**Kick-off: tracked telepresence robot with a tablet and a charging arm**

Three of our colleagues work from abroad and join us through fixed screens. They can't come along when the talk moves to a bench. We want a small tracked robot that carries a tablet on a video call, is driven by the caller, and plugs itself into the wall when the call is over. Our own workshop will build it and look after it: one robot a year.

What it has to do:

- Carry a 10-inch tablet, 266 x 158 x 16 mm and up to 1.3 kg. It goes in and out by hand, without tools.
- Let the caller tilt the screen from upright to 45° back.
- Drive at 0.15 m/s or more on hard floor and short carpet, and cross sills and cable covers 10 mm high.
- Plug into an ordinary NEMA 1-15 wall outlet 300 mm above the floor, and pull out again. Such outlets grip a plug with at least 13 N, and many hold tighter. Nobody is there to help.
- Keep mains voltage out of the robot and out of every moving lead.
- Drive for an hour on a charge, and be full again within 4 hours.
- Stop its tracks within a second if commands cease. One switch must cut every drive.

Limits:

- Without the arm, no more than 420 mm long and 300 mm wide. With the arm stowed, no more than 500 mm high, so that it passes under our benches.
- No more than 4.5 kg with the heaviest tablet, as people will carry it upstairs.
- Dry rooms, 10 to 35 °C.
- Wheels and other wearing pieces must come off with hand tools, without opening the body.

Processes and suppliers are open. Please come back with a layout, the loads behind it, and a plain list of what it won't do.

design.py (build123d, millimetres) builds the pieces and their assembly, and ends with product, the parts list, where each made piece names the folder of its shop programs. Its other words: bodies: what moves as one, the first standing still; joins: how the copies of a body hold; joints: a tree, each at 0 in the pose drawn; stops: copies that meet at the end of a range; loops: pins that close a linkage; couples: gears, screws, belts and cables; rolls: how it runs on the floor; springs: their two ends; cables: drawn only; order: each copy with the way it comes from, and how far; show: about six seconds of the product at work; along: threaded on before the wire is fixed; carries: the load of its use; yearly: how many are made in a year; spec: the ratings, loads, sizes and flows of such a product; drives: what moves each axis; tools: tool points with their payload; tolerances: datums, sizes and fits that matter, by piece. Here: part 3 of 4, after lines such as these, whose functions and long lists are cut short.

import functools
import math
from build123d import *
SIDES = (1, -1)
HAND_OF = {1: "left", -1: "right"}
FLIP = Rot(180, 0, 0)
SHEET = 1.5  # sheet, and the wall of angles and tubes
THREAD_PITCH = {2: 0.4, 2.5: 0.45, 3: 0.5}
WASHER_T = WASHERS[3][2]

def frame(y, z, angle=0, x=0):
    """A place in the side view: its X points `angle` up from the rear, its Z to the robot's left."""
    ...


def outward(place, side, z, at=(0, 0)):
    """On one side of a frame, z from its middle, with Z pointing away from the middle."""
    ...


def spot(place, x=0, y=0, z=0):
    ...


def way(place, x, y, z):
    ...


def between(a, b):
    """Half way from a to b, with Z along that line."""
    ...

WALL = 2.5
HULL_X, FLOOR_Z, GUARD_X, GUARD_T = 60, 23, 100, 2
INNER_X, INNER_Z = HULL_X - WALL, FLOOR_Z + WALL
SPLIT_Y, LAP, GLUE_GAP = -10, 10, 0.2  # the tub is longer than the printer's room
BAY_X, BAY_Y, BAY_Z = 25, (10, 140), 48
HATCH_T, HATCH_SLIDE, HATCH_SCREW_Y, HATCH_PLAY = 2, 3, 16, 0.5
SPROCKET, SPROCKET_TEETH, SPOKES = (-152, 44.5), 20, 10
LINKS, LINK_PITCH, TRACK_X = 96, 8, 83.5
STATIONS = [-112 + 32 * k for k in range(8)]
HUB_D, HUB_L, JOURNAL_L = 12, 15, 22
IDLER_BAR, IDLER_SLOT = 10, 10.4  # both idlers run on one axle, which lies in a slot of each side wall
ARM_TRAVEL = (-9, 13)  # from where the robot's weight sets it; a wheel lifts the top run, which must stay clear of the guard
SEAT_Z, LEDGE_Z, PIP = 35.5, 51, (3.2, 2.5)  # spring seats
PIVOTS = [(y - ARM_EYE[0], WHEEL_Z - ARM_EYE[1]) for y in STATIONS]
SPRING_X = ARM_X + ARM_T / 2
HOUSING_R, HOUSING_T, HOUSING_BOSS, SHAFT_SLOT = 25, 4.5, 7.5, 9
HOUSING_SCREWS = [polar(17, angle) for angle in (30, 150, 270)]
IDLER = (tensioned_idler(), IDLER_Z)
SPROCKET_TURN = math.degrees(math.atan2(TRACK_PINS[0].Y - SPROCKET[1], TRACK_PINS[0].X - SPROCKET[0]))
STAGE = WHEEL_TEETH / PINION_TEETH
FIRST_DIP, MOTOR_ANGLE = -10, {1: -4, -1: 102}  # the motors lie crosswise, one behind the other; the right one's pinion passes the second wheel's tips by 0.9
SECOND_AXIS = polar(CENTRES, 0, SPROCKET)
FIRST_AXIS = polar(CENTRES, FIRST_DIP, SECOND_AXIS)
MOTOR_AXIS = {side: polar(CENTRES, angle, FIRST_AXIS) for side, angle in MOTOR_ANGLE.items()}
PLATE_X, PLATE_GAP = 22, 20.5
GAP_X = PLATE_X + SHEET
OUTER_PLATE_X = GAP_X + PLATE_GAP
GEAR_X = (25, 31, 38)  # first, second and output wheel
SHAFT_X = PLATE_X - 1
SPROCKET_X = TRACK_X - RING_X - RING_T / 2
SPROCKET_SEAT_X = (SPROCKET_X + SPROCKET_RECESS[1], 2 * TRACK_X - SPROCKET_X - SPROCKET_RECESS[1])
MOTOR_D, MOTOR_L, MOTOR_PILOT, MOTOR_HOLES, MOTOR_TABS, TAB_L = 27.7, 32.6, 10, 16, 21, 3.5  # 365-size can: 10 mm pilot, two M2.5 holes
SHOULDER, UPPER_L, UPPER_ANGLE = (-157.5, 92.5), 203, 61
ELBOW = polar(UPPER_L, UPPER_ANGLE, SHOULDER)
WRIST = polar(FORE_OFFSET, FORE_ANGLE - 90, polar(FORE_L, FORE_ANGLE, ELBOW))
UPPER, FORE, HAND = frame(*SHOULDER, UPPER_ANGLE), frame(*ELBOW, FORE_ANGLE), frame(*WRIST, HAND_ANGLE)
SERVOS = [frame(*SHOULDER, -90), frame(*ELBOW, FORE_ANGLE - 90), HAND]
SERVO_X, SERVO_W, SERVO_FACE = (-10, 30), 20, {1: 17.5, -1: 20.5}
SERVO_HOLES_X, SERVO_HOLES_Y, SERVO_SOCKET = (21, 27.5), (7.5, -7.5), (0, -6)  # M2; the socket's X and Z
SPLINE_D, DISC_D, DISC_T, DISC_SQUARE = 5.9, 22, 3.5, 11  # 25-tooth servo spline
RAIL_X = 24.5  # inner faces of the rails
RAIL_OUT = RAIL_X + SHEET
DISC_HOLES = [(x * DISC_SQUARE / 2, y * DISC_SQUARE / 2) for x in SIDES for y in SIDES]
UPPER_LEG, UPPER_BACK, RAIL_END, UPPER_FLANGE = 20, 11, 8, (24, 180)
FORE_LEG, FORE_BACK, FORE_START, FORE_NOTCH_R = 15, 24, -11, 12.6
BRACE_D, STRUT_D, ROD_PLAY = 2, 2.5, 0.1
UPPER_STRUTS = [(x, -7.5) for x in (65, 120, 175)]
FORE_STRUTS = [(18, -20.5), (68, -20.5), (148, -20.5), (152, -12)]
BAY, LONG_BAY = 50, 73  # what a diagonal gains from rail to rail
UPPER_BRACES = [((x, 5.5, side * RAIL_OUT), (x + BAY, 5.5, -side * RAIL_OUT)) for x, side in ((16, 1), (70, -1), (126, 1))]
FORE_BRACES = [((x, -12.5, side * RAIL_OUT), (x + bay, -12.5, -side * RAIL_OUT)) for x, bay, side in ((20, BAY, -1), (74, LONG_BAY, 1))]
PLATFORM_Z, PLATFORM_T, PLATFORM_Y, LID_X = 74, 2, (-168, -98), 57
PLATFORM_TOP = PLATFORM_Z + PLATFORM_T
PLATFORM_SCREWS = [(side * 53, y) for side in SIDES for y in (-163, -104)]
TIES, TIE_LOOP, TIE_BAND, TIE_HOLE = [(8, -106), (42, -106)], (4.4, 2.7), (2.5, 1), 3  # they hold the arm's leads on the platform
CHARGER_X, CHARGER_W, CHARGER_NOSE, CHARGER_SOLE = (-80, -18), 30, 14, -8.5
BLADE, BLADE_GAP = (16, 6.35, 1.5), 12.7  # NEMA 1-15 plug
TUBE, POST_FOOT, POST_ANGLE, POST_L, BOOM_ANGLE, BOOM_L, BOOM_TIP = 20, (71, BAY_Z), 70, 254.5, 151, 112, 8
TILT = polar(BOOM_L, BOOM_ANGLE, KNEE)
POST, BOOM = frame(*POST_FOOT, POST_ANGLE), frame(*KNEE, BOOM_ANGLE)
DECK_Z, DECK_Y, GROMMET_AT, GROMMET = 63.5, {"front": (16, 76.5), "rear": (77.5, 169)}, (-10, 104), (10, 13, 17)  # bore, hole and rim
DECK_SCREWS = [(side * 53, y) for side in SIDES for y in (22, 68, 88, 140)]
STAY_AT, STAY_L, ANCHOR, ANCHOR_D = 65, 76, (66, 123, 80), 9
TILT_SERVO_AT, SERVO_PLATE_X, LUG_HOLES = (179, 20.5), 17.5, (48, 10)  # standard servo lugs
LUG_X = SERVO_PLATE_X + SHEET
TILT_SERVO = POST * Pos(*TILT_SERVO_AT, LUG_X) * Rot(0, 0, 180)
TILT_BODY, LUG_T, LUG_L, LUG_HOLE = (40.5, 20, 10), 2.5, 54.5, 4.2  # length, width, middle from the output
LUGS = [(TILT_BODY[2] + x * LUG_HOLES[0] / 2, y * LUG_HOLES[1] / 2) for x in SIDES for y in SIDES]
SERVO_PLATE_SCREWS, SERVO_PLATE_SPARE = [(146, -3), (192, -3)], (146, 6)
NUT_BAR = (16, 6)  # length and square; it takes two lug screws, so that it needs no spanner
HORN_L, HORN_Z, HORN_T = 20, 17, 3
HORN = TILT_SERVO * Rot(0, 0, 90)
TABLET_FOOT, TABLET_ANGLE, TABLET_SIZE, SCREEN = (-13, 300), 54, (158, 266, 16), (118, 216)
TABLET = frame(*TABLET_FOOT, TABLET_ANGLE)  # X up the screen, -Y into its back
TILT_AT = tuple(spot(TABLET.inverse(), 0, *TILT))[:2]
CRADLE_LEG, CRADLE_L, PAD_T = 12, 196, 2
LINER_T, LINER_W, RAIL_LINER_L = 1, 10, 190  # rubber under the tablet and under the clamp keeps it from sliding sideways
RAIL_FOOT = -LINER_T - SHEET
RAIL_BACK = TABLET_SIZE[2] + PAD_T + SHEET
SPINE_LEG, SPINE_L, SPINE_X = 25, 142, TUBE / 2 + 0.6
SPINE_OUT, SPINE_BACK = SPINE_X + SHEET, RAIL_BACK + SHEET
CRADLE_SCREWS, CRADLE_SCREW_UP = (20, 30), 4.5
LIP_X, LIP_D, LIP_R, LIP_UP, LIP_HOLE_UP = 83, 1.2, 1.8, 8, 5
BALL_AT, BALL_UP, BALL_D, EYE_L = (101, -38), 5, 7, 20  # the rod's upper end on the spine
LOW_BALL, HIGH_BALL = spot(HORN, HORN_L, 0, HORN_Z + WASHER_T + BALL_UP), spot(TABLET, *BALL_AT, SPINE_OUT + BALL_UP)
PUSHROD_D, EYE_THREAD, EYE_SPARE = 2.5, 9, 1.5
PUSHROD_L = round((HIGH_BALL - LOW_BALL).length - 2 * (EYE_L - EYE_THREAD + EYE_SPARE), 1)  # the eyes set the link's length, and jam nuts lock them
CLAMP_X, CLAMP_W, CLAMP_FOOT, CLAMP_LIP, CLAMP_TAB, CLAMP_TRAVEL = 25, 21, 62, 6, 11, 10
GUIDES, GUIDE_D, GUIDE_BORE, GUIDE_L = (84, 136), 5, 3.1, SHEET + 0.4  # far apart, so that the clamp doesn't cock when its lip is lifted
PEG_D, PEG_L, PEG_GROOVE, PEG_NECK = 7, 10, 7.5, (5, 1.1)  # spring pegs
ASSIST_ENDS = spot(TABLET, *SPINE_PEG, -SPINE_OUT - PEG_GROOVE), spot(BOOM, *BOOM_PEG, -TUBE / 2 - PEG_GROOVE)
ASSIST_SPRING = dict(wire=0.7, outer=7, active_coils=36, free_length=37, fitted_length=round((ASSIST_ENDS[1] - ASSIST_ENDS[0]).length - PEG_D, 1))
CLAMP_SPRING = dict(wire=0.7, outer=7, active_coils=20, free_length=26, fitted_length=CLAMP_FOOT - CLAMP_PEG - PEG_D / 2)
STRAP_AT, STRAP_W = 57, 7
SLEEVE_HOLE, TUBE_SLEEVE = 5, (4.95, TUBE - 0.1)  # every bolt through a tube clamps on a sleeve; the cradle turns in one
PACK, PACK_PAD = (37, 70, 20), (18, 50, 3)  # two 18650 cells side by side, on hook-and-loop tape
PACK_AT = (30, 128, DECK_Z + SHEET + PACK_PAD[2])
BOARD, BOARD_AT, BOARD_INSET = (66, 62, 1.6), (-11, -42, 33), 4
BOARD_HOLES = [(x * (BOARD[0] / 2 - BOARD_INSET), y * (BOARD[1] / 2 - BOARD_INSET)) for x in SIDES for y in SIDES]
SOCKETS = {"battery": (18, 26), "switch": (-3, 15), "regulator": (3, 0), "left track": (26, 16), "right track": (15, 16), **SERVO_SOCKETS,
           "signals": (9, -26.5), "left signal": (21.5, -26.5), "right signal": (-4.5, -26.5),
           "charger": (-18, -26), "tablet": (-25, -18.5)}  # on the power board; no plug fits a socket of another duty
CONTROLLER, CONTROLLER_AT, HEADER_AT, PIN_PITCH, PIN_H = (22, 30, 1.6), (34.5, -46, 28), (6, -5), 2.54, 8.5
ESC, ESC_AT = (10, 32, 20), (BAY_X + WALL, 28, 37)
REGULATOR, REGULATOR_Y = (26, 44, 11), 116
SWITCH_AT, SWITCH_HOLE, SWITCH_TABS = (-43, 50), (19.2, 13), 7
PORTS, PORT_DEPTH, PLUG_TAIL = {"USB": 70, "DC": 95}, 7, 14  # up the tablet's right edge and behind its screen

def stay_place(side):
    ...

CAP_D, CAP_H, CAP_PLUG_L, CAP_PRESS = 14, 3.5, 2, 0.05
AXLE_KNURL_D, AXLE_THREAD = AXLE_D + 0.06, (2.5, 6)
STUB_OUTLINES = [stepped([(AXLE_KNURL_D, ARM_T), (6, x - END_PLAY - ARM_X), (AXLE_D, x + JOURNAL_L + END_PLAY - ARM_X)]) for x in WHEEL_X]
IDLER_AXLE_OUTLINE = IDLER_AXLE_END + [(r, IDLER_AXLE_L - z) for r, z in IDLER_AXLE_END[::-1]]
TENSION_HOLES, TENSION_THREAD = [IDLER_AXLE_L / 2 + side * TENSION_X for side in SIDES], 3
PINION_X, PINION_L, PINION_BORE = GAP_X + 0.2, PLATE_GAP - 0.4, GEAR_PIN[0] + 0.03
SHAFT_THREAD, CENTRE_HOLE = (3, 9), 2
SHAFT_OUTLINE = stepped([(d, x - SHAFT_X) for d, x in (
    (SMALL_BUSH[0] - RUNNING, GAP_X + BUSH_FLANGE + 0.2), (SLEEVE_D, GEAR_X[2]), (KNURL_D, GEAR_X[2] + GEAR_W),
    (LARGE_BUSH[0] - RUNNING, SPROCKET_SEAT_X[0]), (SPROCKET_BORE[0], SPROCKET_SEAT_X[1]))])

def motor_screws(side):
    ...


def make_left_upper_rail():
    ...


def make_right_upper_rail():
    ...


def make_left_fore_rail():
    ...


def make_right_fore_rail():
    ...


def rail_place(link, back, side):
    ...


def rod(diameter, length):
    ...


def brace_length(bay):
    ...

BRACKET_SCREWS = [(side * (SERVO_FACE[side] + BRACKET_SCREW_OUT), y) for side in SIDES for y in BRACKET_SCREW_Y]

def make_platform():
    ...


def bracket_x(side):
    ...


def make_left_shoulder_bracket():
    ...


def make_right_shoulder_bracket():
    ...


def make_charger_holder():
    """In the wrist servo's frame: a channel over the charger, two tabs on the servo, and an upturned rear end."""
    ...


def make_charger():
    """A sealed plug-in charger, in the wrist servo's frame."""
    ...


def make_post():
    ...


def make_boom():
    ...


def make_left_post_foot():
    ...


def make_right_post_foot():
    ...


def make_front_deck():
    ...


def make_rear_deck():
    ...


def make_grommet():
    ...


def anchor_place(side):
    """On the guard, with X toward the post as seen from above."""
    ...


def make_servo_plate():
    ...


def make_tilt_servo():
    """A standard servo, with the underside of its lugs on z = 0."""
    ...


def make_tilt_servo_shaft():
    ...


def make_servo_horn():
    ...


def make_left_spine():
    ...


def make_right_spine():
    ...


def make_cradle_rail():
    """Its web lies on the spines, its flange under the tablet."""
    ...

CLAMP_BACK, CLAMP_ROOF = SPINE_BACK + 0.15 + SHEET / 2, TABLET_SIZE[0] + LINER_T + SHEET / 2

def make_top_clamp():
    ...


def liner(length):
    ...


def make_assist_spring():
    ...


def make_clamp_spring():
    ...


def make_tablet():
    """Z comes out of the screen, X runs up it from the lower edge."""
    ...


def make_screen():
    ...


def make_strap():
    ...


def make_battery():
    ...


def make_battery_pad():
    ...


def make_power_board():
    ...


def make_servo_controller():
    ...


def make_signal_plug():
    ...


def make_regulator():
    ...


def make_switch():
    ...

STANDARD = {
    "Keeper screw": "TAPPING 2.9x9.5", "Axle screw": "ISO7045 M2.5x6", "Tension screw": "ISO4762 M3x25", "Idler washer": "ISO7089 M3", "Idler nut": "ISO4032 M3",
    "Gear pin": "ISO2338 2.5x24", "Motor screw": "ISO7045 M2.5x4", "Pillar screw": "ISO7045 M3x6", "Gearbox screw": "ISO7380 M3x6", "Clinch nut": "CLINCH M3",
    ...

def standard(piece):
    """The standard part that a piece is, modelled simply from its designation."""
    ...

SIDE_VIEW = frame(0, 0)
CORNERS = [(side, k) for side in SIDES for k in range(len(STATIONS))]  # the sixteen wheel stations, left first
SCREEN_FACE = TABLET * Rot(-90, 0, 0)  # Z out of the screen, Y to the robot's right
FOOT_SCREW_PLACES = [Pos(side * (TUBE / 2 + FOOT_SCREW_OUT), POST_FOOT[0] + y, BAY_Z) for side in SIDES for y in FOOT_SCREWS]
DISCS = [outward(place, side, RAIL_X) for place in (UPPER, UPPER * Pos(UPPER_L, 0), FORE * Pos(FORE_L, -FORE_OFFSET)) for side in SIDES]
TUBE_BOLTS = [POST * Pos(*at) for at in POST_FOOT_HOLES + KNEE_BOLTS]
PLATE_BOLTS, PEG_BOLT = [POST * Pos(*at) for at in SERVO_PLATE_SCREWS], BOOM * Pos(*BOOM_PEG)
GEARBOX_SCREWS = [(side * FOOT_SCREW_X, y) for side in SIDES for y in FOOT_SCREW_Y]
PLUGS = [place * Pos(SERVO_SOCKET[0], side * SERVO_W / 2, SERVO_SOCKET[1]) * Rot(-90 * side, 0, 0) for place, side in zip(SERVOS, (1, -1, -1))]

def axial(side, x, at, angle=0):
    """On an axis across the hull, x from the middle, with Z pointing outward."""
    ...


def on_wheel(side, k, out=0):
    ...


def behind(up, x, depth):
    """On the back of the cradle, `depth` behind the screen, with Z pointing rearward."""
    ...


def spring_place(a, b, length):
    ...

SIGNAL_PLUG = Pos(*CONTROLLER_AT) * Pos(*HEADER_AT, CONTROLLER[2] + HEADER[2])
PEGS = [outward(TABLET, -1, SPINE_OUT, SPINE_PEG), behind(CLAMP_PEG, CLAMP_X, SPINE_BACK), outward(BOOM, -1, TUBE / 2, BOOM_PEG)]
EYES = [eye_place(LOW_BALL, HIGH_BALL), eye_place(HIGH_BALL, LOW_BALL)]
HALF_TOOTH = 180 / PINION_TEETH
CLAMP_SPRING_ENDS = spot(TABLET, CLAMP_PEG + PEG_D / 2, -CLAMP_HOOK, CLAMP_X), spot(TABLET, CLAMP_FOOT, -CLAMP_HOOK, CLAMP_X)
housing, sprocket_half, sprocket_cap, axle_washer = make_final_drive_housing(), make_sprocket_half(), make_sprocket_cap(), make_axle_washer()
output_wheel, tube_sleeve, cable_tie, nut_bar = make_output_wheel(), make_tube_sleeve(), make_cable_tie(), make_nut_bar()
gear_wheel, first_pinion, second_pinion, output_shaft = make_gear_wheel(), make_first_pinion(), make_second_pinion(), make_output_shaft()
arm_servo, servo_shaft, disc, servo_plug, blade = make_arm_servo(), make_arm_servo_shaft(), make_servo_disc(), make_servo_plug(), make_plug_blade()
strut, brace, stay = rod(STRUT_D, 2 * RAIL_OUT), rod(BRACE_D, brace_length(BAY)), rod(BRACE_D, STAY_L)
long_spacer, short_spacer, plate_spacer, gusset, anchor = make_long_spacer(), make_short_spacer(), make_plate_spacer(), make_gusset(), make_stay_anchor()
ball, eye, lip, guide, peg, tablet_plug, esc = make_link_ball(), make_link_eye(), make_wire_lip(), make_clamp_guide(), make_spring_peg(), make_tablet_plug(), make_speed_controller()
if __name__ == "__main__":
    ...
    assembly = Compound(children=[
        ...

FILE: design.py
        *[axial(s, GAP_X, at) * standard("Motor screw") for s in SIDES for at in motor_screws(s)],  # Motor screw
        *[axial(s, PINION_X, FIRST_AXIS, FIRST_DIP + HALF_TOOTH) * first_pinion for s in SIDES],  # First pinion
        *[axial(s, PINION_X, SECOND_AXIS, HALF_TOOTH) * second_pinion for s in SIDES],  # Second pinion
        *[axial(s, GEAR_X[0], FIRST_AXIS, MOTOR_ANGLE[s]) * gear_wheel for s in SIDES],  # Gear wheel
        *[axial(s, GEAR_X[1], SECOND_AXIS, FIRST_DIP) * gear_wheel for s in SIDES],  # Gear wheel
        *[axial(s, GEAR_X[2], SPROCKET) * output_wheel for s in SIDES],  # Output wheel
        *[axial(s, SHAFT_X, SPROCKET, SPROCKET_TURN) * output_shaft for s in SIDES],  # Output shaft
        *[Pos(*at, FLOOR_Z - WASHER_T) * FLIP * standard("Gearbox screw") for at in GEARBOX_SCREWS],  # Gearbox screw
        *[Pos(*at, FLOOR_Z) * FLIP * standard("Washer") for at in GEARBOX_SCREWS],  # Washer
        *[Pos(*at, INNER_Z + SHEET) * standard("Clinch nut") for at in GEARBOX_SCREWS],  # Clinch nut
        *[axial(s, HULL_X, SPROCKET, 90) * housing for s in SIDES],  # Final drive housing
        *[outward(frame(*SPROCKET), s, HULL_X + HOUSING_T, at) * standard("Housing screw") for s in SIDES for at in HOUSING_SCREWS],  # Housing screw
        *[axial(s, SPROCKET_X, SPROCKET, SPROCKET_TURN) * sprocket_half for s in SIDES],  # Sprocket half
        *[axial(s, 2 * TRACK_X - SPROCKET_X, SPROCKET, SPROCKET_TURN) * FLIP * sprocket_half for s in SIDES],  # Sprocket half
        *[axial(s, SPROCKET_SEAT_X[1], SPROCKET) * standard("Washer") for s in SIDES],  # Washer
        *[axial(s, SPROCKET_SEAT_X[1] + WASHER_T, SPROCKET) * standard("Sprocket screw") for s in SIDES],  # Sprocket screw
        *[axial(s, 2 * TRACK_X - SPROCKET_X + CAP_H, SPROCKET) * FLIP * sprocket_cap for s in SIDES],  # Sprocket cap
        Pos(*BOARD_AT) * make_power_board(),  # Power board-1
        *[Pos(*BOARD_AT) * Pos(*at, BOARD[2]) * standard("Board screw") for at in BOARD_HOLES],  # Board screw
        Pos(*CONTROLLER_AT) * make_servo_controller(),  # Servo controller-1
        SIGNAL_PLUG * make_signal_plug(),  # Signal plug-1
        *[Pos(s * ESC_AT[0], *ESC_AT[1:]) * Rot(0, 0, 90 - 90 * s) * esc for s in SIDES],  # Speed controller
        Pos(0, REGULATOR_Y, BAY_Z - WALL) * make_regulator(),  # Regulator-1
        Pos(0, 0, DECK_Z) * make_front_deck(),  # Front deck-1
        Pos(0, 0, DECK_Z) * make_rear_deck(),  # Rear deck-1
        *[Pos(*at, DECK_Z + SHEET) * standard("Deck screw") for at in DECK_SCREWS],  # Deck screw
        Pos(*SWITCH_AT, DECK_Z + SHEET) * make_switch(),  # Switch-1
        Pos(*GROMMET_AT, DECK_Z) * make_grommet(),  # Grommet-1
        Pos(*PACK_AT) * make_battery_pad(),  # Battery pad-1
        Pos(*PACK_AT) * make_battery(),  # Battery-1
        Pos(0, 0, PLATFORM_Z) * make_platform(),  # Platform-1
        *[Pos(*at, PLATFORM_TOP) * standard("Platform screw") for at in PLATFORM_SCREWS],  # Platform screw
        frame(0, 0, x=bracket_x(1)) * make_left_shoulder_bracket(),  # Left shoulder bracket-1
        frame(0, 0, x=bracket_x(-1)) * make_right_shoulder_bracket(),  # Right shoulder bracket-1
        *[Pos(*at, PLATFORM_TOP + SHEET) * standard("Bracket screw") for at in BRACKET_SCREWS],  # Bracket screw
        *[Pos(*at, PLATFORM_Z) * FLIP * standard("Clinch nut") for at in BRACKET_SCREWS],  # Clinch nut
        *[Pos(*at, PLATFORM_Z) * cable_tie for at in TIES],  # Cable tie
        *[place * arm_servo for place in SERVOS],  # Arm servo
        *[place * servo_shaft for place in SERVOS],  # Arm servo shaft
        *[place * servo_plug for place in PLUGS],  # Servo plug
        *[outward(SERVOS[0], s, SERVO_FACE[s] + SHEET, (SERVO_HOLES_X[0], y)) * standard("Servo screw") for s in SIDES for y in SERVO_HOLES_Y],  # Servo screw
        *[outward(HAND, s, SERVO_FACE[s] + SHEET, (SERVO_HOLES_X[1], y)) * standard("Servo screw") for s in SIDES for y in SERVO_HOLES_Y],  # Servo screw
        *[place * disc for place in DISCS],  # Servo disc
        *[place * Pos(0, 0, SHEET) * standard("Centre screw") for place in DISCS],  # Centre screw
        *[place * Pos(*at, SHEET) * standard("Disc screw") for place in DISCS for at in DISC_HOLES],  # Disc screw
        rail_place(UPPER, UPPER_BACK, 1) * make_left_upper_rail(),  # Left upper rail-1
        rail_place(UPPER, UPPER_BACK, -1) * make_right_upper_rail(),  # Right upper rail-1
        rail_place(FORE, FORE_BACK, 1) * make_left_fore_rail(),  # Left fore rail-1
        rail_place(FORE, FORE_BACK, -1) * make_right_fore_rail(),  # Right fore rail-1
        *[outward(SERVOS[1], 1, SERVO_FACE[1], (SERVO_HOLES_X[0], y)) * long_spacer for y in SERVO_HOLES_Y],  # Long spacer
        *[outward(SERVOS[1], -1, SERVO_FACE[-1], (SERVO_HOLES_X[0], y)) * short_spacer for y in SERVO_HOLES_Y],  # Short spacer
        *[outward(SERVOS[1], 1, RAIL_OUT, (SERVO_HOLES_X[0], y)) * standard("Long rail screw") for y in SERVO_HOLES_Y],  # Long rail screw
        *[outward(SERVOS[1], -1, RAIL_OUT, (SERVO_HOLES_X[0], y)) * standard("Short rail screw") for y in SERVO_HOLES_Y],  # Short rail screw
        *[UPPER * Pos(*at) * strut for at in UPPER_STRUTS],  # Strut
        *[FORE * Pos(*at) * strut for at in FORE_STRUTS],  # Strut
        *[UPPER * between(*ends) * brace for ends in UPPER_BRACES],  # Brace
        FORE * between(*FORE_BRACES[0]) * brace,  # Brace-4
        FORE * between(*FORE_BRACES[1]) * rod(BRACE_D, brace_length(LONG_BAY)),  # Long brace-1
        HAND * make_charger_holder(),  # Charger holder-1
        HAND * make_charger(),  # Charger-1
        *[HAND * Pos(CHARGER_X[0], -1.5, s * BLADE_GAP / 2) * blade for s in SIDES],  # Plug blade
        POST * make_post(),  # Post-1
        BOOM * make_boom(),  # Boom-1
        *[POST * Pos(0, 0, s * (TUBE + SHEET) / 2 - SHEET / 2) * gusset for s in SIDES],  # Gusset
        Pos(TUBE / 2, *POST_FOOT) * Rot(0, 0, -90) * make_left_post_foot(),  # Left post foot-1
        Pos(-TUBE / 2, *POST_FOOT) * Rot(0, 0, 90) * make_right_post_foot(),  # Right post foot-1
        *[place * Pos(0, 0, SHEET) * standard("Foot screw") for place in FOOT_SCREW_PLACES],  # Foot screw
        *[place * Pos(0, 0, -WALL) * FLIP * standard("Washer") for place in FOOT_SCREW_PLACES],  # Washer
        *[outward(place, -1, TUBE / 2 - TUBE_SLEEVE[1]) * tube_sleeve for place in (*TUBE_BOLTS, *PLATE_BOLTS, PEG_BOLT, BOOM * Pos(BOOM_L, 0))],  # Tube sleeve
        *[outward(place, 1, TUBE / 2 + SHEET) * standard("Tube bolt") for place in TUBE_BOLTS],  # Tube bolt
        outward(TABLET, 1, SPINE_OUT, TILT_AT) * standard("Tube bolt"),  # Tube bolt-7
        *[outward(place, 1, LUG_X) * standard("Long tube bolt") for place in PLATE_BOLTS],  # Long tube bolt
        outward(PEG_BOLT, 1, TUBE / 2 + WASHER_T) * standard("Long tube bolt"),  # Long tube bolt-3
        *[outward(place, -1, TUBE / 2) * standard("Washer") for place in PLATE_BOLTS],  # Washer
        outward(PEG_BOLT, 1, TUBE / 2) * standard("Washer"),  # Washer-13
        *[outward(place, -1, TUBE / 2 + SHEET) * standard("Lock nut") for place in TUBE_BOLTS],  # Lock nut
        outward(TABLET, -1, SPINE_OUT, TILT_AT) * standard("Lock nut"),  # Lock nut-7
        TABLET * Pos(*BALL_AT, SPINE_X) * FLIP * standard("Lock nut"),  # Lock nut-8
        *[place * Pos(0, 0, -WALL - WASHER_T) * FLIP * standard("Lock nut") for place in FOOT_SCREW_PLACES],  # Lock nut
        *[outward(place, -1, TUBE / 2 + WASHER_T) * standard("Lock nut") for place in PLATE_BOLTS],  # Lock nut
        outward(PEG_BOLT, -1, TUBE / 2 + PEG_L) * standard("Lock nut"),  # Lock nut-15
        *[anchor_place(s) * anchor for s in SIDES],  # Stay anchor
        *[stay_place(s) * stay for s in SIDES],  # Stay
        POST * Pos(STRAP_AT, 0) * make_strap(),  # Strap-1
        *[outward(POST, 1, TUBE / 2, at) * plate_spacer for at in SERVO_PLATE_SCREWS],  # Plate spacer
        POST * Pos(0, 0, SERVO_PLATE_X) * make_servo_plate(),  # Servo plate-1
        TILT_SERVO * make_tilt_servo(),  # Tilt servo-1
        TILT_SERVO * make_tilt_servo_shaft(),  # Tilt servo shaft-1

        *[TILT_SERVO * Pos(*at, LUG_T) * standard("Lug screw") for at in LUGS],  # Lug screw
        *[TILT_SERVO * Pos(x, 0, -SHEET - NUT_BAR[1] / 2) * Rot(0, 0, 90) * nut_bar for x, _ in LUGS[::2]],  # Nut bar
        HORN * Pos(0, 0, HORN_Z) * make_servo_horn(),  # Servo horn-1
        HORN * Pos(0, 0, HORN_Z) * standard("Horn screw"),  # Horn screw-1
        HORN * Pos(HORN_L, 0, HORN_Z) * standard("Washer"),  # Washer-14
        *[Pos(centre) * SIDE_VIEW * ball for centre in (LOW_BALL, HIGH_BALL)],  # Link ball
        *[place * eye for place in EYES],  # Link eye
        *[place * Pos(EYE_L, 0, 0) * Rot(0, 90, 0) * standard("Jam nut") for place in EYES],  # Jam nut
        Pos(LOW_BALL) * SIDE_VIEW * Pos(0, 0, 2.5) * standard("Low ball screw"),  # Low ball screw-1
        Pos(HIGH_BALL) * SIDE_VIEW * Pos(0, 0, 2.5) * standard("High ball screw"),  # High ball screw-1
        between(LOW_BALL, HIGH_BALL) * Pos(0, 0, PUSHROD_L / 2) * standard("Pushrod"),  # Pushrod-1
        TABLET * Pos(0, -RAIL_BACK, SPINE_X) * Rot(0, 0, 180) * make_left_spine(),  # Left spine-1
        TABLET * Pos(0, -RAIL_BACK, -SPINE_X) * FLIP * make_right_spine(),  # Right spine-1
        *[outward(TABLET, s, SPINE_X - WASHER_T, TILT_AT) * standard("Pivot washer") for s in SIDES],  # Pivot washer
        SCREEN_FACE * Pos(RAIL_FOOT, 0, -RAIL_BACK) * Rot(0, 0, -90) * make_cradle_rail(),  # Cradle rail-1
        *[behind(CRADLE_SCREW_UP, s * x, RAIL_BACK - SHEET) * FLIP * standard("Cradle screw") for s in SIDES for x in CRADLE_SCREWS],  # Cradle screw
        *[behind(CRADLE_SCREW_UP, s * x, SPINE_BACK) * standard("Cradle nut") for s in SIDES for x in CRADLE_SCREWS],  # Cradle nut
        *[TABLET * Pos(0, 0, s * LIP_X) * lip for s in SIDES],  # Wire lip
        TABLET * Pos(-LINER_T, CRADLE_LEG - RAIL_BACK - LINER_W) * liner(RAIL_LINER_L),  # Rail liner-1
        *[behind(6, s * 65, RAIL_BACK - SHEET) * standard("Rail pad") for s in SIDES],  # Rail pad
        *[behind(122, s * CLAMP_X, RAIL_BACK) * standard("Spine pad") for s in SIDES],  # Spine pad
        SCREEN_FACE * make_tablet(),  # Tablet-1
        SCREEN_FACE * Pos(TABLET_SIZE[0] / 2, 0) * make_screen(),  # Screen-1
        *[SCREEN_FACE * Pos(up, TABLET_SIZE[1] / 2, -PORT_DEPTH) * tablet_plug for up in PORTS.values()],  # Tablet plug
        TABLET * Pos(0, 0, CLAMP_X) * make_top_clamp(),  # Top clamp-1
        TABLET * Pos(TABLET_SIZE[0], -2 - LINER_W, CLAMP_X) * liner(CLAMP_W),  # Clamp liner-1
        *[behind(up, CLAMP_X, SPINE_BACK) * guide for up in GUIDES],  # Clamp guide
        *[behind(up, CLAMP_X, SPINE_BACK + GUIDE_L + 1) * standard("Guide screw") for up in GUIDES],  # Guide screw
        *[behind(up, CLAMP_X, RAIL_BACK) * FLIP * standard("Clinch nut") for up in GUIDES],  # Clinch nut
        *[place * peg for place in PEGS],  # Spring peg
        *[place * Pos(0, 0, PEG_L) * standard("Peg screw") for place in PEGS[:2]],  # Peg screw
        *[place * Pos(0, 0, -SHEET) * FLIP * standard("Peg nut") for place in PEGS[:2]],  # Peg nut
        spring_place(*ASSIST_ENDS, ASSIST_SPRING["fitted_length"]) * make_assist_spring(),  # Assist spring-1
        spring_place(*CLAMP_SPRING_ENDS, CLAMP_SPRING["fitted_length"]) * make_clamp_spring(),  # Clamp spring-1
    ])


# ================================================================ product
def copies(piece, *numbers):
    return [f"{piece}-{n}" for group in numbers for n in (group if isinstance(group, range) else [group])]


def span(first, last):
    return range(first, last + 1)


def thread(male, d, start, end):
    return {"male": male, "d": d, "pitch": THREAD_PITCH[d], "from": list(start), "to": list(end)}


def end_thread(outline, size):
    return thread(False, size[0], (0, 0, outline[-1][1]), (0, 0, outline[-1][1] - size[1]))


def made(material, finish, *names, **more):
    return {name: {"folder": name.lower().replace(" ", "_"), "material": material, "finish": finish, **more} for name in names}


def bought(designation, finish, material, grams, **more):
    return {"bought": designation, "finish": finish, "material": material, "grams": grams, **more}


def put(names, come_from, travel=30):
    return {"put": names, "from": list(come_from), "travel": travel}


def hinge(name, on, at, **more):
    return {"name": name, "type": "hinge", "on": on, "moves": name, "at": list(at), "axis": [1, 0, 0], **more}


TAN, CREAM, BLACK, ALUMINIUM = "#b0924e plastic", "#c9a877 plastic", "#1c1c1e plastic", "aluminium"
SECTION, PLATE, STEEL = "aluminium 6063-T6", "aluminium 5052-H32", "stainless steel 303"
TRACK = f"1:16 tank track, closed chain of {LINKS} plastic links on steel pins, {LINK_PITCH} mm pitch, 45 wide"
MOTOR = "brushed DC motor 365, 7.2 V 5 W, 6000 rpm, 3 A stalled, with 12-tooth pinion"
ARM_SERVO = "double-shaft robot servo 6 V, 180 deg travel, 2.0 N m stall, 50 rpm, 2.2 A"
TILT_SERVO_NAME = "standard servo MG995, 6 V, 170 deg travel, 1.0 N m stall, 50 rpm, 1.2 A"
CHARGER = "sealed plug-in charger 12 V 2.5 A with NEMA 1-15 blades"
TABLET_NAME = "10 inch tablet computer with camera, microphone, speaker and Wi-Fi"
BALL_LINK = "model-car ball link, 3 mm bore, for M2.5 rod"

PIECES = {
    **made("ABS", TAN, "Hull front", "Hull rear", "Hatch", "Final drive housing", "Sprocket half", "Sprocket cap", "Idler"),
    **made("ABS", CREAM, "Inner wheel", "Outer wheel"),
    **made(PLATE, ALUMINIUM, "Swing arm"),
    **made("ABS", "white plastic", "Stay anchor"),
    **made("rubber NR", "black rubber", "Tyre"),
    **made(STEEL, "stainless steel", "Arm pivot"),
    **made(STEEL, "stainless steel", "Long stub axle", threads=[end_thread(STUB_OUTLINES[0], AXLE_THREAD)]),
    **made(STEEL, "stainless steel", "Short stub axle", threads=[end_thread(STUB_OUTLINES[1], AXLE_THREAD)]),
    **made(STEEL, "stainless steel", "Idler axle", threads=[end_thread(IDLER_AXLE_OUTLINE, AXLE_THREAD), thread(False, AXLE_THREAD[0], (0, 0, 0), (0, 0, AXLE_THREAD[1])),
                                                            *[thread(False, TENSION_THREAD, *[(end * IDLER_BAR / 2, 0, z) for end in SIDES]) for z in TENSION_HOLES]]),
    **made(STEEL, "stainless steel", "Output shaft", threads=[end_thread(SHAFT_OUTLINE, SHAFT_THREAD)]),
    **made("stainless steel 304", "stainless steel", "Wheel spring", "Assist spring", "Clamp spring", "Wire lip"),
    **made("galvanised steel DX51D", "zinc steel", "Left gear plate", "Right gear plate", "Outer gear plate"),
    **made("brass C360", "brass", "First pinion", "Second pinion", "Pillar", "Clamp guide", "Spring peg", "Tube sleeve"),
    **made("phosphor bronze", "bronze", "Small bush", "Large bush"),
    **made("acetal (POM)", "#efe6c8 plastic", "Gear wheel"),
    **made("aluminium 7075-T6", ALUMINIUM, "Output wheel"),
    **made(SECTION, ALUMINIUM, "Left upper rail", "Right upper rail", "Left fore rail", "Right fore rail", "Post", "Boom", "Left post foot", "Right post foot",
           "Left spine", "Right spine", "Cradle rail"),
    **made("aluminium 6061-T6", ALUMINIUM, "Long spacer", "Short spacer", "Plate spacer", "Pivot keeper"),
    **made("aluminium 6061-T6", ALUMINIUM, "Nut bar", threads=[thread(False, 3, *[(s * LUG_HOLES[1] / 2, 0, end * NUT_BAR[1] / 2) for end in SIDES]) for s in SIDES]),
    **made(PLATE, ALUMINIUM, "Platform", "Front deck", "Rear deck", "Left shoulder bracket", "Right shoulder bracket", "Charger holder", "Gusset", "Servo plate"),
    **made(PLATE, "black paint", "Top clamp"),
    **made("FR4", "green plastic", "Power board"),
    **{name: {"bought": designation} for name, designation in STANDARD.items()},
    "Disc screw": {"bought": STANDARD["Disc screw"], "finish": "blackened steel"},
    "Pushrod": {"bought": STANDARD["Pushrod"], "finish": "blackened steel"},
    "Axle washer": bought("large washer DIN 9021 M2.5, 2.7 x 8 x 0.8", "stainless steel", "stainless steel 304", 0.3),
    "Left track": bought(TRACK + ", left", "#5b4030 plastic", "ABS", 155),
    "Right track": bought(TRACK + ", right", "#5b4030 plastic", "ABS", 155),
    "Motor": bought(MOTOR, "zinc steel", "steel", 55, threads=[thread(False, 2.5, (0, s * MOTOR_HOLES / 2, 0), (0, s * MOTOR_HOLES / 2, -4)) for s in SIDES]),
    "Motor shaft": bought(MOTOR, "brass", "steel", 3),
    "Arm servo": bought(ARM_SERVO, BLACK, "PA6-GF30", 52, threads=[thread(False, 2, (x, y, s * SERVO_FACE[s]), (x, y, s * (SERVO_FACE[s] - 6)))
                                                                   for s in SIDES for x in SERVO_HOLES_X for y in SERVO_HOLES_Y]),
    "Arm servo shaft": bought(ARM_SERVO, "steel", "steel", 8, threads=[thread(False, 3, (0, 0, s * (RAIL_X - 1.1)), (0, 0, s * (RAIL_X - 9))) for s in SIDES]),
    # Discs and horn take their torque by the 25-tooth spline, which is drawn as a plain tight bore
    "Servo disc": bought("servo disc 25T, 22 mm, four M2 holes", "black paint", "aluminium", 3, threads=[thread(False, 2, (*at, 0), (*at, -DISC_T)) for at in DISC_HOLES]),
    "Servo plug": bought("keyed 3-pin servo plug, 3 A", "white plastic", "PA6", 0.5),
    "Tilt servo": bought(TILT_SERVO_NAME, BLACK, "PA6-GF30", 51),
    "Tilt servo shaft": bought(TILT_SERVO_NAME, "brass", "brass", 4, threads=[thread(False, 3, (0, 0, HORN_Z - 1.5), (0, 0, HORN_Z - 9.5))]),
    "Servo horn": bought(f"servo horn 25T, {HORN_L} mm, M3 hole", "black paint", "aluminium", 3.5, threads=[thread(False, 3, (HORN_L, 0, 0), (HORN_L, 0, -HORN_T))]),
    "Link ball": bought(BALL_LINK, "steel", "steel", 1.1),
    "Link eye": bought(BALL_LINK, BLACK, "PA6", 0.4, threads=[thread(False, PUSHROD_D, (EYE_L, 0, 0), (EYE_L - EYE_THREAD, 0, 0))]),
    "Strut": bought(f"carbon-fibre rod {STRUT_D} x {2 * RAIL_OUT:g}", BLACK, "carbon fibre", 0.4),
    "Brace": bought(f"carbon-fibre rod {BRACE_D} x {brace_length(BAY)}", BLACK, "carbon fibre", 0.35),
    "Long brace": bought(f"carbon-fibre rod {BRACE_D} x {brace_length(LONG_BAY)}", BLACK, "carbon fibre", 0.45),
    "Stay": bought(f"carbon-fibre rod {BRACE_D} x {STAY_L}", BLACK, "carbon fibre", 0.4),
    "Strap": bought("hook-and-loop cable tie, 7 wide", BLACK, "fabric", 0.5),
    "Cable tie": bought(f"nylon cable tie, {TIE_BAND[0]} wide", BLACK, "PA6", 0.1),
    "Charger": bought(CHARGER, "white plastic", "PC", 42),
    "Plug blade": bought(CHARGER, "nickel", "brass", 1.5),
    "Tablet": bought(TABLET_NAME, BLACK, "PC-ABS", 940),
    "Screen": bought(TABLET_NAME, "#3b3a40 plastic", "glass", 60),
    "Tablet plug": bought("angled cable plug for the tablet", BLACK, "PVC", 3),
    "Rail liner": bought(f"self-adhesive rubber strip {LINER_W} x {LINER_T}, {RAIL_LINER_L} long", "black rubber", "rubber", 2.3),
    "Clamp liner": bought(f"self-adhesive rubber strip {LINER_W} x {LINER_T}, {CLAMP_W} long", "black rubber", "rubber", 0.3),
    "Battery": bought("Li-ion pack 7.4 V 3 Ah, 15 A, two 18650 cells with protection board, balancing and thermistor, XT30 lead", "#e8622c plastic", "PVC", 105),
    "Battery pad": bought(f"self-adhesive hook-and-loop tape {PACK_PAD[0]} x {PACK_PAD[1]}, both halves", BLACK, "fabric", 1),
    "Grommet": bought(f"rubber grommet, {GROMMET[0]} bore, for a {GROMMET[1]} hole", "black rubber", "rubber", 0.5),
    "Switch": bought("snap-in rocker switch 21 x 15, 15 A at 12 V DC", BLACK, "PA6", 5),
    "Servo controller": bought("six-channel USB servo controller module, 22 x 30", "green plastic", "FR4", 5),
    "Signal plug": bought("crimp housing 3 x 7, 2.54 pitch, keyed by a blanked way", BLACK, "PA6", 1.5),
    "Speed controller": bought("brushed speed controller 7.4 V 10 A, forward and reverse", "#c0281e plastic", "ABS", 18),
    "Regulator": bought("switching regulator module (UBEC), 7.4 V in, 6 V 8 A out", "blue plastic", "FR4", 20),
}

BODIES = {
    "hull": ["Hull front-1"],
    "upper arm": ["Left upper rail-1", "Right upper rail-1", *copies("Arm servo shaft", 1, 2), *copies("Servo disc", span(1, 4)), *copies("Centre screw", span(1, 4)),
                  *copies("Disc screw", span(1, 16)), *copies("Strut", span(1, 3)), *copies("Brace", span(1, 3))],
    "forearm": ["Left fore rail-1", "Right fore rail-1", "Arm servo-2", "Servo plug-2", "Arm servo shaft-3", *copies("Servo disc", 5, 6), *copies("Centre screw", 5, 6),
                *copies("Disc screw", span(17, 24)), *copies("Strut", span(4, 7)), "Brace-4", "Long brace-1",
                *[name for piece in ("Long spacer", "Short spacer", "Long rail screw", "Short rail screw") for name in copies(piece, 1, 2)]],
    "hand": ["Arm servo-3", "Servo plug-3", "Charger holder-1", "Charger-1", *copies("Plug blade", 1, 2), *copies("Servo screw", span(5, 8))],
    "horn": ["Tilt servo shaft-1", "Servo horn-1", "Horn screw-1", "Washer-14", "Link ball-1", "Low ball screw-1"],
    "pushrod": ["Pushrod-1", *copies("Link eye", 1, 2), *copies("Jam nut", 1, 2)],
    "cradle": ["Left spine-1", "Right spine-1", "Cradle rail-1", "Rail liner-1", "Tablet-1", "Screen-1", "Tube bolt-7", *copies("Lock nut", 7, 8), "Link ball-2", "High ball screw-1",
               *copies("Cradle screw", span(1, 4)), *copies("Cradle nut", span(1, 4)), "Clamp spring-1", *copies("Clinch nut", 9, 10),
               *[name for piece in ("Pivot washer", "Wire lip", "Rail pad", "Spine pad", "Tablet plug", "Clamp guide", "Guide screw", "Spring peg", "Peg screw", "Peg nut")
                 for name in copies(piece, 1, 2)]],
    "clamp": ["Top clamp-1", "Clamp liner-1"],
}
# Each arm servo has its whole travel; the controller keeps the links off the tablet, its stand and the floor
JOINTS = [
    hinge("shoulder", "hull", (0, *SHOULDER), moves="upper arm", range=[-35, 135]),
    hinge("elbow", "upper arm", (0, *ELBOW), moves="forearm", range=[-74, 96]),
    hinge("wrist", "forearm", (0, *WRIST), moves="hand", range=[-153, 17]),
    hinge("tilt servo", "hull", spot(TILT_SERVO), moves="horn", range=[-24, 38]),
    hinge("tilt", "hull", (0, *TILT), moves="cradle"),
    {"name": "pushrod", "type": "ball", "on": "horn", "moves": "pushrod", "at": list(LOW_BALL), "axis": [1, 0, 0]},
    {"name": "clamp", "type": "slide", "on": "cradle", "moves": "clamp", "at": list(spot(TABLET, GUIDES[0], -CLAMP_BACK, CLAMP_X)), "axis": list(way(TABLET, 1, 0, 0)), "range": [0, CLAMP_TRAVEL]},
]
STOPS = [{"joint": "clamp", "at": 0, "between": ["Clamp liner-1", "Tablet-1"]}, {"joint": "clamp", "at": CLAMP_TRAVEL, "between": ["Top clamp-1", "Clamp guide-1"]}]
SPRINGS = [{"copy": "Assist spring-1", "from": ["cradle", list(ASSIST_ENDS[0])], "to": ["hull", list(ASSIST_ENDS[1])]},
           {"copy": "Clamp spring-1", "from": ["cradle", list(CLAMP_SPRING_ENDS[0])], "to": ["clamp", list(CLAMP_SPRING_ENDS[1])]}]
COUPLES = []
# A servo is rated at half its stall torque; its speed is without load
DRIVES = [{"joint": joint, "by": [f"Arm servo-{n}", f"Arm servo shaft-{n}"], "rated": 1.0, "peak": 2.0, "speed": 300} for n, joint in enumerate(("shoulder", "elbow", "wrist"), 1)]
DRIVES += [{"joint": "tilt servo", "by": ["Tilt servo-1", "Tilt servo shaft-1"], "rated": 0.5, "peak": 1.0, "speed": 300}]
JOINS = [
    ["Hull front-1", "Hull rear-1", "glue"], ["Charger-1", "Charger holder-1", "glue"], ["Strap-1", "Post-1", "tie"],
    ["Battery pad-1", "Rear deck-1", "glue"], ["Battery-1", "Battery pad-1", "glue"],  # the tape's two halves peel apart by hand
    ["Rail liner-1", "Cradle rail-1", "glue"], ["Clamp liner-1", "Top clamp-1", "glue"],
    ["Servo controller-1", "Hull front-1", "glue"], ["Regulator-1", "Hull rear-1", "glue"],  # foam tape, which peels off
    *[[name, "Hull rear-1", "glue"] for name in copies("Speed controller", 1, 2)],  # foam tape too
    ["Switch-1", "Front deck-1", "snap"],
    *[[name, "Platform-1", "tie"] for name in copies("Cable tie", 1, 2)],
    *[[name, sheet, "press"] for sheet, numbers in (("Left gear plate-1", (1, 2)), ("Right gear plate-1", (3, 4)), ("Platform-1", (5, 6, 7, 8)), ("Left spine-1", (9, 10)))
      for name in copies("Clinch nut", *numbers)],
    *[["Tablet-1", name, "rests"] for name in ("Rail liner-1", *copies("Rail pad", 1, 2), *copies("Spine pad", 1, 2))],
    *[[f"Servo plug-{n}", f"Arm servo-{n}", "press"] for n in (1, 2, 3)],  # plugs hold by their contact springs and pull out by hand
    *[[name, "Tablet-1", "press"] for name in copies("Tablet plug", 1, 2)], ["Signal plug-1", "Servo controller-1", "press"],  # as the servos' plugs
    *[[rod_name, f"{hand} {link} rail-1", "glue"] for hand in ("Left", "Right") for link, rods in (
        ("upper", copies("Strut", span(1, 3)) + copies("Brace", span(1, 3))), ("fore", copies("Strut", span(4, 7)) + ["Brace-4", "Long brace-1"])) for rod_name in rods],
]


def station_name(side, k):
    return f"{HAND_OF[side]} {k + 1}"


def stub_axle(n):
    return f"{'Long' if n % 2 else 'Short'} stub axle-{(n + 1) // 2}"


for n, (side, k) in enumerate(CORNERS, 1):
    arm, wheel = "arm " + station_name(side, k), "wheel " + station_name(side, k)
    BODIES[arm] = [f"Swing arm-{n}", f"Arm pivot-{n}", stub_axle(n), f"Axle washer-{n}", f"Axle screw-{n}"]
    BODIES[wheel] = [f"Inner wheel-{n}", f"Outer wheel-{n}", *copies("Tyre", n, n + 16)]
    JOINTS += [hinge(arm, "hull", (side * HULL_X, *PIVOTS[k]), axis=[-1, 0, 0], range=list(ARM_TRAVEL)), hinge(wheel, arm, spot(on_wheel(side, k, JOURNAL_L / 2)))]
    STOPS += [{"joint": arm, "at": at, "between": [f"Swing arm-{n}", "Hull front-1" if PIVOTS[k][0] < SPLIT_Y else "Hull rear-1"]} for at in ARM_TRAVEL]
    SPRINGS += [{"copy": f"Wheel spring-{n}", "from": [arm, [side * SPRING_X, STATIONS[k], SEAT_Z]], "to": ["hull", [side * SPRING_X, STATIONS[k], LEDGE_Z]]}]
    JOINS += [[f"Arm pivot-{n}", f"Swing arm-{n}", "press"], [stub_axle(n), f"Swing arm-{n}", "press"],
              [f"Tyre-{n}", f"Inner wheel-{n}", "glue"], [f"Tyre-{n + 16}", f"Outer wheel-{n}", "glue"]]

for n, side in enumerate(SIDES, 1):
    hand, Hand = HAND_OF[side], HAND_OF[side].title()
    sprocket, second, first, rotor, idling = (f"{hand} {what}" for what in ("sprocket", "second gear", "first gear", "motor", "idler"))
    BODIES[sprocket] = [f"Output shaft-{n}", f"Output wheel-{n}", *copies("Sprocket half", n, n + 2), f"Washer-{n + 4}", f"Sprocket screw-{n}", f"Sprocket cap-{n}"]
    BODIES[second] = [f"Second pinion-{n}", f"Gear wheel-{n + 2}"]
    BODIES[first] = [f"First pinion-{n}", f"Gear wheel-{n}"]
    BODIES[rotor] = [f"Motor shaft-{n}"]
    BODIES[idling] = [f"Idler-{n}"]
    JOINTS += [hinge(body, "hull", (side * x, *at)) for body, x, at in (
        (sprocket, OUTER_PLATE_X, SPROCKET), (second, GEAR_X[1], SECOND_AXIS), (first, GEAR_X[1], FIRST_AXIS), (rotor, PLATE_X, MOTOR_AXIS[side]), (idling, TRACK_X, IDLER))]
    COUPLES += [{"follows": second, "drive": sprocket, "ratio": -STAGE, "between": [f"Second pinion-{n}", f"Output wheel-{n}"]},
                {"follows": first, "drive": second, "ratio": -STAGE, "between": [f"First pinion-{n}", f"Gear wheel-{n + 2}"]},
                {"follows": rotor, "drive": first, "ratio": -STAGE, "between": [f"Motor shaft-{n}", f"Gear wheel-{n}"]}]
    # The track runs on both rings of the sprocket, on both tyres of each wheel in turn, and round the idler
    wheels = [("wheel " + station_name(side, k), f"Tyre-{m}", f"Tyre-{m + 16}") for k, m in enumerate(span(8 * n - 7, 8 * n))]
    drivers = [(sprocket, ring) for ring in copies("Sprocket half", n, n + 2)] + [(wheel, outer) for wheel, _, outer in wheels[1:] + wheels[:1]]
    COUPLES += [{"follows": follower, "drive": driver, "between": [inner, outer], "belt": f"{Hand} track-1"}
                for (follower, inner, _), (driver, outer) in zip(wheels + [(idling, f"Idler-{n}", None)] * 2, drivers)]
    DRIVES += [{"joint": sprocket, "by": [f"Motor-{n}", f"Motor shaft-{n}"], "rated": 0.25, "peak": 1.4, "speed": 490}]
    JOINS += [[f"Gear wheel-{n}", f"First pinion-{n}", "press"], [f"Gear wheel-{n + 2}", f"Second pinion-{n}", "press"], [f"Output wheel-{n}", f"Output shaft-{n}", "press"],
              *[[name, f"{Hand} gear plate-1", "press"] for name in (f"Small bush-{n}", *copies("Gear pin", 2 * n - 1, 2 * n))],
              [f"Large bush-{n}", f"Outer gear plate-{n}", "press"], [f"Large bush-{n + 2}", f"Final drive housing-{n}", "press"],
              [f"Sprocket cap-{n}", f"Sprocket half-{n + 2}", "press"],
              [f"Stay anchor-{n}", "Hull rear-1", "glue"], [f"Stay-{n}", f"Stay anchor-{n}", "glue"], [f"Stay-{n}", "Post-1", "glue"],
              [f"Wire lip-{n}", "Cradle rail-1", "glue"], [f"Rail pad-{n}", "Cradle rail-1", "glue"], [f"Spine pad-{n}", f"{Hand} spine-1", "glue"]]

ABOVE, BELOW, LEFT, RIGHT, REAR = (0, 0, 1), (0, 0, -1), (1, 0, 0), (-1, 0, 0), (0, 1, 0)
UP_SCREEN, BACK_OF_SCREEN, FRONT_OF_SCREEN = way(TABLET, 1, 0, 0), way(TABLET, 0, -1, 0), way(TABLET, 0, 1, 0)
DOWN_ROD = (LOW_BALL - HIGH_BALL).normalized()


def group(name, steps, come_from, travel):
    return [{"group": name, "steps": steps}, put(["@" + name], come_from, travel)]


def gearbox_steps(n, side):
    out, back, three = (side, 0, 0), (-side, 0, 0), span(3 * n - 2, 3 * n)
    return [
        {"put": [f"{HAND_OF[side].title()} gear plate-1"]}, put(copies("Clinch nut", 2 * n - 1, 2 * n), ABOVE),
        put([f"Small bush-{n}", *copies("Gear pin", 2 * n - 1, 2 * n)], out),
        put([f"Motor-{n}", f"Motor shaft-{n}"], back), put(copies("Motor screw", 2 * n - 1, 2 * n), out),
        put(copies("Pillar", three), out), put(copies("Pillar screw", three), back),
        *group(f"first gear {n}", [{"put": [f"First pinion-{n}"]}, put([f"Gear wheel-{n}"], back)], out, 30),
        *group(f"second gear {n}", [{"put": [f"Second pinion-{n}"]}, put([f"Gear wheel-{n + 2}"], back)], out, 30),
        *group(f"output {n}", [{"put": [f"Output shaft-{n}"]}, put([f"Output wheel-{n}"], back)], out, 30),
        *group(f"outer plate {n}", [{"put": [f"Outer gear plate-{n}"]}, put([f"Large bush-{n}"], back)], out, 60),
        put(copies("Pillar screw", span(3 * n + 4, 3 * n + 6)), out)]


def running_gear_steps(n, side):
    out, back, eight = (side, 0, 0), (-side, 0, 0), span(8 * n - 7, 8 * n)
    steps = []
    for m in eight:
        steps += group(f"swing arm {m}", [{"put": [f"Swing arm-{m}"]}, put([f"Arm pivot-{m}"], back), put([stub_axle(m)], out)], out, 25)
    steps += [put(copies("Pivot keeper", eight), out), put(copies("Keeper screw", eight), out), put(copies("Wheel spring", eight), out, 10)]
    steps += group(f"housing {n}", [{"put": [f"Final drive housing-{n}"]}, put([f"Large bush-{n + 2}"], out)], out, 40)
    steps += [put(copies("Housing screw", span(3 * n - 2, 3 * n)), out), put([f"Sprocket half-{n}"], out, 30)]
    for row in (eight[1::2], eight[::2]):
        for m in row:
            steps += group(f"inner wheel {m}", [{"put": [f"Inner wheel-{m}"]}, put([f"Tyre-{m}"], out)], out, 45)
    steps += [put([f"Idler-{n}"], out), put([f"Sprocket half-{n + 2}"], out)]
    steps += [put([name], out) for name in (f"Washer-{n + 4}", f"Sprocket screw-{n}", f"Sprocket cap-{n}")]
    for m in (*eight[1::2], *eight[::2]):
        steps += group(f"outer wheel {m}", [{"put": [f"Outer wheel-{m}"]}, put([f"Tyre-{m + 16}"], out)], out, 40)
    return steps + [put(copies(piece, eight, n + 16), out) for piece in ("Axle washer", "Axle screw")] + [{"put": [f"{HAND_OF[side].title()} track-1"], "in_place": "wound"}]


def servo_steps(n):
    return [{"put": [f"Arm servo-{n}", f"Arm servo shaft-{n}"]}, put([f"Servo disc-{2 * n - 1}"], LEFT), put([f"Servo disc-{2 * n}"], RIGHT)]


def disc_screws(disc_number):
    return [f"Centre screw-{disc_number}", *copies("Disc screw", span(4 * disc_number - 3, 4 * disc_number))]


def rod_steps(names, link, braces):
    return [put([name], way(link, *(Vector(b) - Vector(a)).normalized()), 95) for name, (a, b) in zip(names, braces)]


ORDER = [{"put": ["Hull rear-1"]}, put(["Hull front-1"], (0, -1, 0))]
for n, side in enumerate(SIDES, 1):
    ORDER += group(f"gearbox {n}", gearbox_steps(n, side), ABOVE, 60)
ORDER += [put(copies("Washer", span(1, 4)), BELOW), put(copies("Gearbox screw", span(1, 4)), BELOW),
          put(["Idler axle-1"], LEFT, 170), put(copies("Idler nut", 1, 2), ABOVE), put(copies("Idler washer", 1, 2), REAR), put(copies("Tension screw", 1, 2), REAR)]
for n, side in enumerate(SIDES, 1):
    ORDER += running_gear_steps(n, side)
ORDER += [
    put(["Power board-1", "Servo controller-1", *copies("Speed controller", 1, 2)], ABOVE, 50), put([*copies("Board screw", span(1, 4)), "Signal plug-1"], ABOVE),
    *group("post", [{"put": ["Post-1"]}, put(copies("Tube sleeve", 1, 2), LEFT), put(["Left post foot-1"], LEFT), put(["Right post foot-1"], RIGHT),
                    put(copies("Tube bolt", 1, 2), LEFT, 35), put(copies("Lock nut", 1, 2), RIGHT)], ABOVE, 30),
    put(copies("Foot screw", span(1, 4)), ABOVE), put(copies("Washer", span(7, 10)), BELOW), put(copies("Lock nut", span(9, 12)), BELOW), put(["Regulator-1"], BELOW),
    {"put": ["Hatch-1"], "path": [[0, 0.3 - HATCH_SLIDE, 0], [0, 0, -20]]}, put(["Hatch screw-1"], BELOW),
    put(copies("Stay anchor", 1, 2), ABOVE),
    *[{"put": [f"Stay-{n}"], "path": [list(way(stay_place(side), 0, 0, 6)), [0, 0, 8], [side * 70, 0, 0]]} for n, side in enumerate(SIDES, 1)], {"put": ["Strap-1"], "in_place": "wound"},
    *group("front deck", [{"put": ["Front deck-1"]}, put(["Switch-1"], ABOVE)], ABOVE, 30),
    *group("rear deck", [{"put": ["Rear deck-1"]}, put(["Grommet-1", "Battery pad-1"], ABOVE)], REAR, 100), put(copies("Deck screw", span(1, 8)), ABOVE),
    {"put": ["Battery-1"], "path": [[0, 0, PACK_PAD[2]], [0, 90, 0]]},
    # Shoulder, upper arm, forearm, hand
    *group("platform", [*group("shoulder servo", [*servo_steps(1), put(["Left shoulder bracket-1"], BELOW), put(["Right shoulder bracket-1"], BELOW),
                                                  put(copies("Servo screw", 1, 2), LEFT), put(copies("Servo screw", 3, 4), RIGHT), put(["Servo plug-1"], REAR)], ABOVE, 1),
                        *group("platform plate", [{"put": ["Platform-1"]}, put(copies("Clinch nut", span(5, 8)), BELOW)], REAR, 70),
                        put(copies("Bracket screw", span(1, 4)), ABOVE), {"put": copies("Cable tie", 1, 2), "in_place": "tied"}], ABOVE, 40),
    put(copies("Platform screw", span(1, 4)), ABOVE),
    put(["Right upper rail-1"], RIGHT), put(disc_screws(2), RIGHT),
    *group("elbow servo", [*servo_steps(2), put(["Servo plug-2"], way(FORE, -1, 0, 0))], LEFT, 30), put(disc_screws(4), RIGHT),
    put(["Left upper rail-1"], LEFT), put(disc_screws(1) + disc_screws(3), LEFT),
    put(copies("Short spacer", 1, 2), RIGHT), put(["Right fore rail-1"], RIGHT), put(copies("Short rail screw", 1, 2), RIGHT),
    *group("hand", [*servo_steps(3), put(["Charger holder-1"], way(HAND, 0, 1, 0)), put(copies("Servo screw", 5, 6), LEFT), put(copies("Servo screw", 7, 8), RIGHT),
                    put(["Charger-1", *copies("Plug blade", 1, 2), "Servo plug-3"], way(HAND, 0, -1, 0))], LEFT, 30), put(disc_screws(6), RIGHT),
    put(copies("Long spacer", 1, 2), LEFT), put(["Left fore rail-1"], LEFT), put(copies("Long rail screw", 1, 2) + disc_screws(5), LEFT),
    put(copies("Strut", span(1, 7)), LEFT, 60),
    *rod_steps(copies("Brace", span(1, 3)), UPPER, UPPER_BRACES), *rod_steps(["Brace-4", "Long brace-1"], FORE, FORE_BRACES),
    # Boom, tilt servo, cradle, tablet
    put(["Boom-1"], way(BOOM, 1, 0, 0)), put(copies("Tube sleeve", span(3, 10)), LEFT),
    put(["Gusset-1"], LEFT), put(["Gusset-2"], RIGHT), put(copies("Tube bolt", span(3, 6)), LEFT, 35), put(copies("Lock nut", span(3, 6)), RIGHT),
    put(copies("Plate spacer", 1, 2), LEFT), put(["Servo plate-1", "Washer-13"], LEFT), put(copies("Long tube bolt", span(1, 3)), LEFT, 40),
    put([*copies("Washer", 11, 12), "Spring peg-3"], RIGHT), put(copies("Lock nut", span(13, 15)), RIGHT),
    put(["Tilt servo-1", "Tilt servo shaft-1"], LEFT, 35), put(copies("Nut bar", 1, 2), RIGHT), put(copies("Lug screw", span(1, 4)), LEFT),
    put(["Servo horn-1"], LEFT), put(["Horn screw-1"], LEFT),
    *group("cradle", [{"put": ["Cradle rail-1"]}, put(["Rail liner-1"], UP_SCREEN), put(["Right spine-1"], BACK_OF_SCREEN),
                      *group("left spine", [{"put": ["Left spine-1"]}, put(copies("Clinch nut", 9, 10), FRONT_OF_SCREEN)], BACK_OF_SCREEN, 30),
                      {"put": copies("Wire lip", 1, 2), "path": [list(5 * BACK_OF_SCREEN), list(-20 * UP_SCREEN)]},
                      put([*copies("Cradle screw", span(1, 4)), *copies("Rail pad", 1, 2), *copies("Spine pad", 1, 2)], FRONT_OF_SCREEN),
                      put([*copies("Cradle nut", span(1, 4)), "Spring peg-2"], BACK_OF_SCREEN), put(["Peg screw-2"], BACK_OF_SCREEN), put(["Peg nut-2"], FRONT_OF_SCREEN),
                      put(["Spring peg-1"], RIGHT), put(["Peg screw-1"], RIGHT), put(["Peg nut-1"], LEFT, 8),
                      put(["Link ball-2", "Link eye-2"], LEFT), put(["High ball screw-1"], LEFT), put(["Lock nut-8"], RIGHT, 8)], FRONT_OF_SCREEN, 40),
    put(copies("Pivot washer", 1, 2), UP_SCREEN, 15), put(["Tube bolt-7"], LEFT, 35), put(["Lock nut-7"], RIGHT),
    *group("pushrod", [{"put": ["Pushrod-1"]}, put(["Jam nut-1"], DOWN_ROD, 12), put(["Jam nut-2"], -DOWN_ROD, 12)], DOWN_ROD, 12),
    put(["Washer-14"], LEFT, 3), put(["Link ball-1", "Link eye-1"], DOWN_ROD, 12), put(["Low ball screw-1"], LEFT),
    put(["Assist spring-1"], RIGHT), put(["Tablet-1", "Screen-1"], UP_SCREEN, 20),
    *group("clamp", [{"put": ["Top clamp-1"]}, put(["Clamp liner-1"], -UP_SCREEN, 15)], UP_SCREEN, 20),
    put(copies("Clamp guide", 1, 2), BACK_OF_SCREEN), put(copies("Guide screw", 1, 2), BACK_OF_SCREEN), put(["Clamp spring-1"], LEFT), put(copies("Tablet plug", 1, 2), RIGHT),
]


def cable(d, finish, *legs):
    """legs: a body and the points on it, in turn. The cable passes each point on its way from the last to the next."""
    stations = [(body, Vector(point)) for body, points in legs for point in points]
    points = [point for _, point in stations]
    steps = [(b - a).normalized() for a, b in zip(points, points[1:])]
    headings = [(a + b).normalized() for a, b in zip(steps[:1] + steps, steps + steps[-1:])]
    return {"d": d, "finish": finish, "through": [[body, list(point), list(heading)] for (body, point), heading in zip(stations, headings)]}


def shifted(points, x=0, y=0, z=0):
    return [Vector(point) + Vector(x, y, z) for point in points]


def pair(d, points, gap=5):
    """Plus and minus, side by side in the hull; plus lies to the right, as on the power board's sockets."""
    return [cable(d, finish, ("hull", shifted(points, side * gap / 2))) for side, finish in zip(SIDES, ("black rubber", "red rubber"))]


def into_socket(name):
    return [spot(Pos(*BOARD_AT), *SOCKETS[name], z) for z in (20, 10)]


def from_plug(place):
    return [spot(place, z=3.5), spot(place, z=7)]


def from_esc(side, z):
    return [(side * (ESC_AT[0] + 4), ESC_AT[1] - ESC[1] / 2 - out, ESC_AT[2] + z) for out in (0, 6)]


def motor_tab(side, pole):
    return spot(axial(side, PLATE_X, MOTOR_AXIS[side], MOTOR_ANGLE[side]), 0, pole * MOTOR_TABS / 2, -MOTOR_L - TAB_L)


def from_tablet(port, depth):
    """From its plug along the tablet's back, to the boom."""
    edge, tail = TABLET_SIZE[1] / 2 + 3, PORT_DEPTH + PLUG_TAIL
    return [spot(SCREEN_FACE, up, y, -z) for up, y, z in ((PORTS[port], edge, tail), (PORTS[port], edge, tail + 5), (PORTS[port] + 2, edge - 16, depth), (98, 60, depth + 10))]


def down_post(x, y):
    """Down the post's back, through the grommet and along the bay's roof; x and y place it in the bundle."""
    return shifted([spot(POST, 100, -16, -7), spot(POST, 66, -16, -7), (*GROMMET_AT, 74), (*GROMMET_AT, 63), (-19, 102, 54), (-26, 84, 55), (-24, 20, 56)], x, y)


def through_tie(n, x=0):
    return [(TIES[n][0] + x, TIES[n][1] + y, PLATFORM_TOP + TIE_LOOP[1] / 2) for y in (-6, 6)]


LEAD = "black rubber"
WRIST_LOOP = [(-6, -185, 453), (-6, -166, 447), (-6, -156, 426), (-6, -154, 378), (-6, -152, 341)]
ELBOW_LOOP = [(-6, -161, 294), (-6, -178, 242), (-6, -183, 212), (-6, -175, 197), (-6, -156, 191), (-5, -125, 190), (-4, -103, 187), (-2, -88, 172)]
# The wrist's lead runs on down the upper arm's back, and one turn over the platform gives it slack for the whole reach
ELBOW_LOOP += [spot(UPPER, 78, -21), spot(UPPER, 45, -18)]
SHOULDER_LOOP = [(0, -118, 104), (0, -103, 92), (-7, -91, 88), (-17, -100, 86), (-15, -115, 83), (-3, -123, 80), *through_tie(0, -1.1), (16, -84, 75)]

KNEE_RUN = [spot(BOOM, 70, -18, -27), spot(BOOM, 35, -15, -8), spot(BOOM, -6, -16, -5), spot(POST, POST_L + 6, -16, -5), spot(POST, 225, -14, -5), spot(POST, 160, -14, -5)]
TILT_RUN = [*(spot(TILT_SERVO, TILT_BODY[2] + TILT_BODY[0] / 2 + out, 0, -24) for out in (0, 5)), spot(POST, 134, 13, -14), spot(POST, 120, -8, -15),
            *down_post(-1, -2.6), (-23, -12, 64), (-20, -50, 66)]
PACK_RUN = [(PACK_AT[0] - 4, PACK_AT[1] - PACK[1] / 2, 82), (25, 87, 87), (19, 76, 97), (9, 52, 101), (6, 34, 103), (4, 14, 95), (7, -10, 70)]
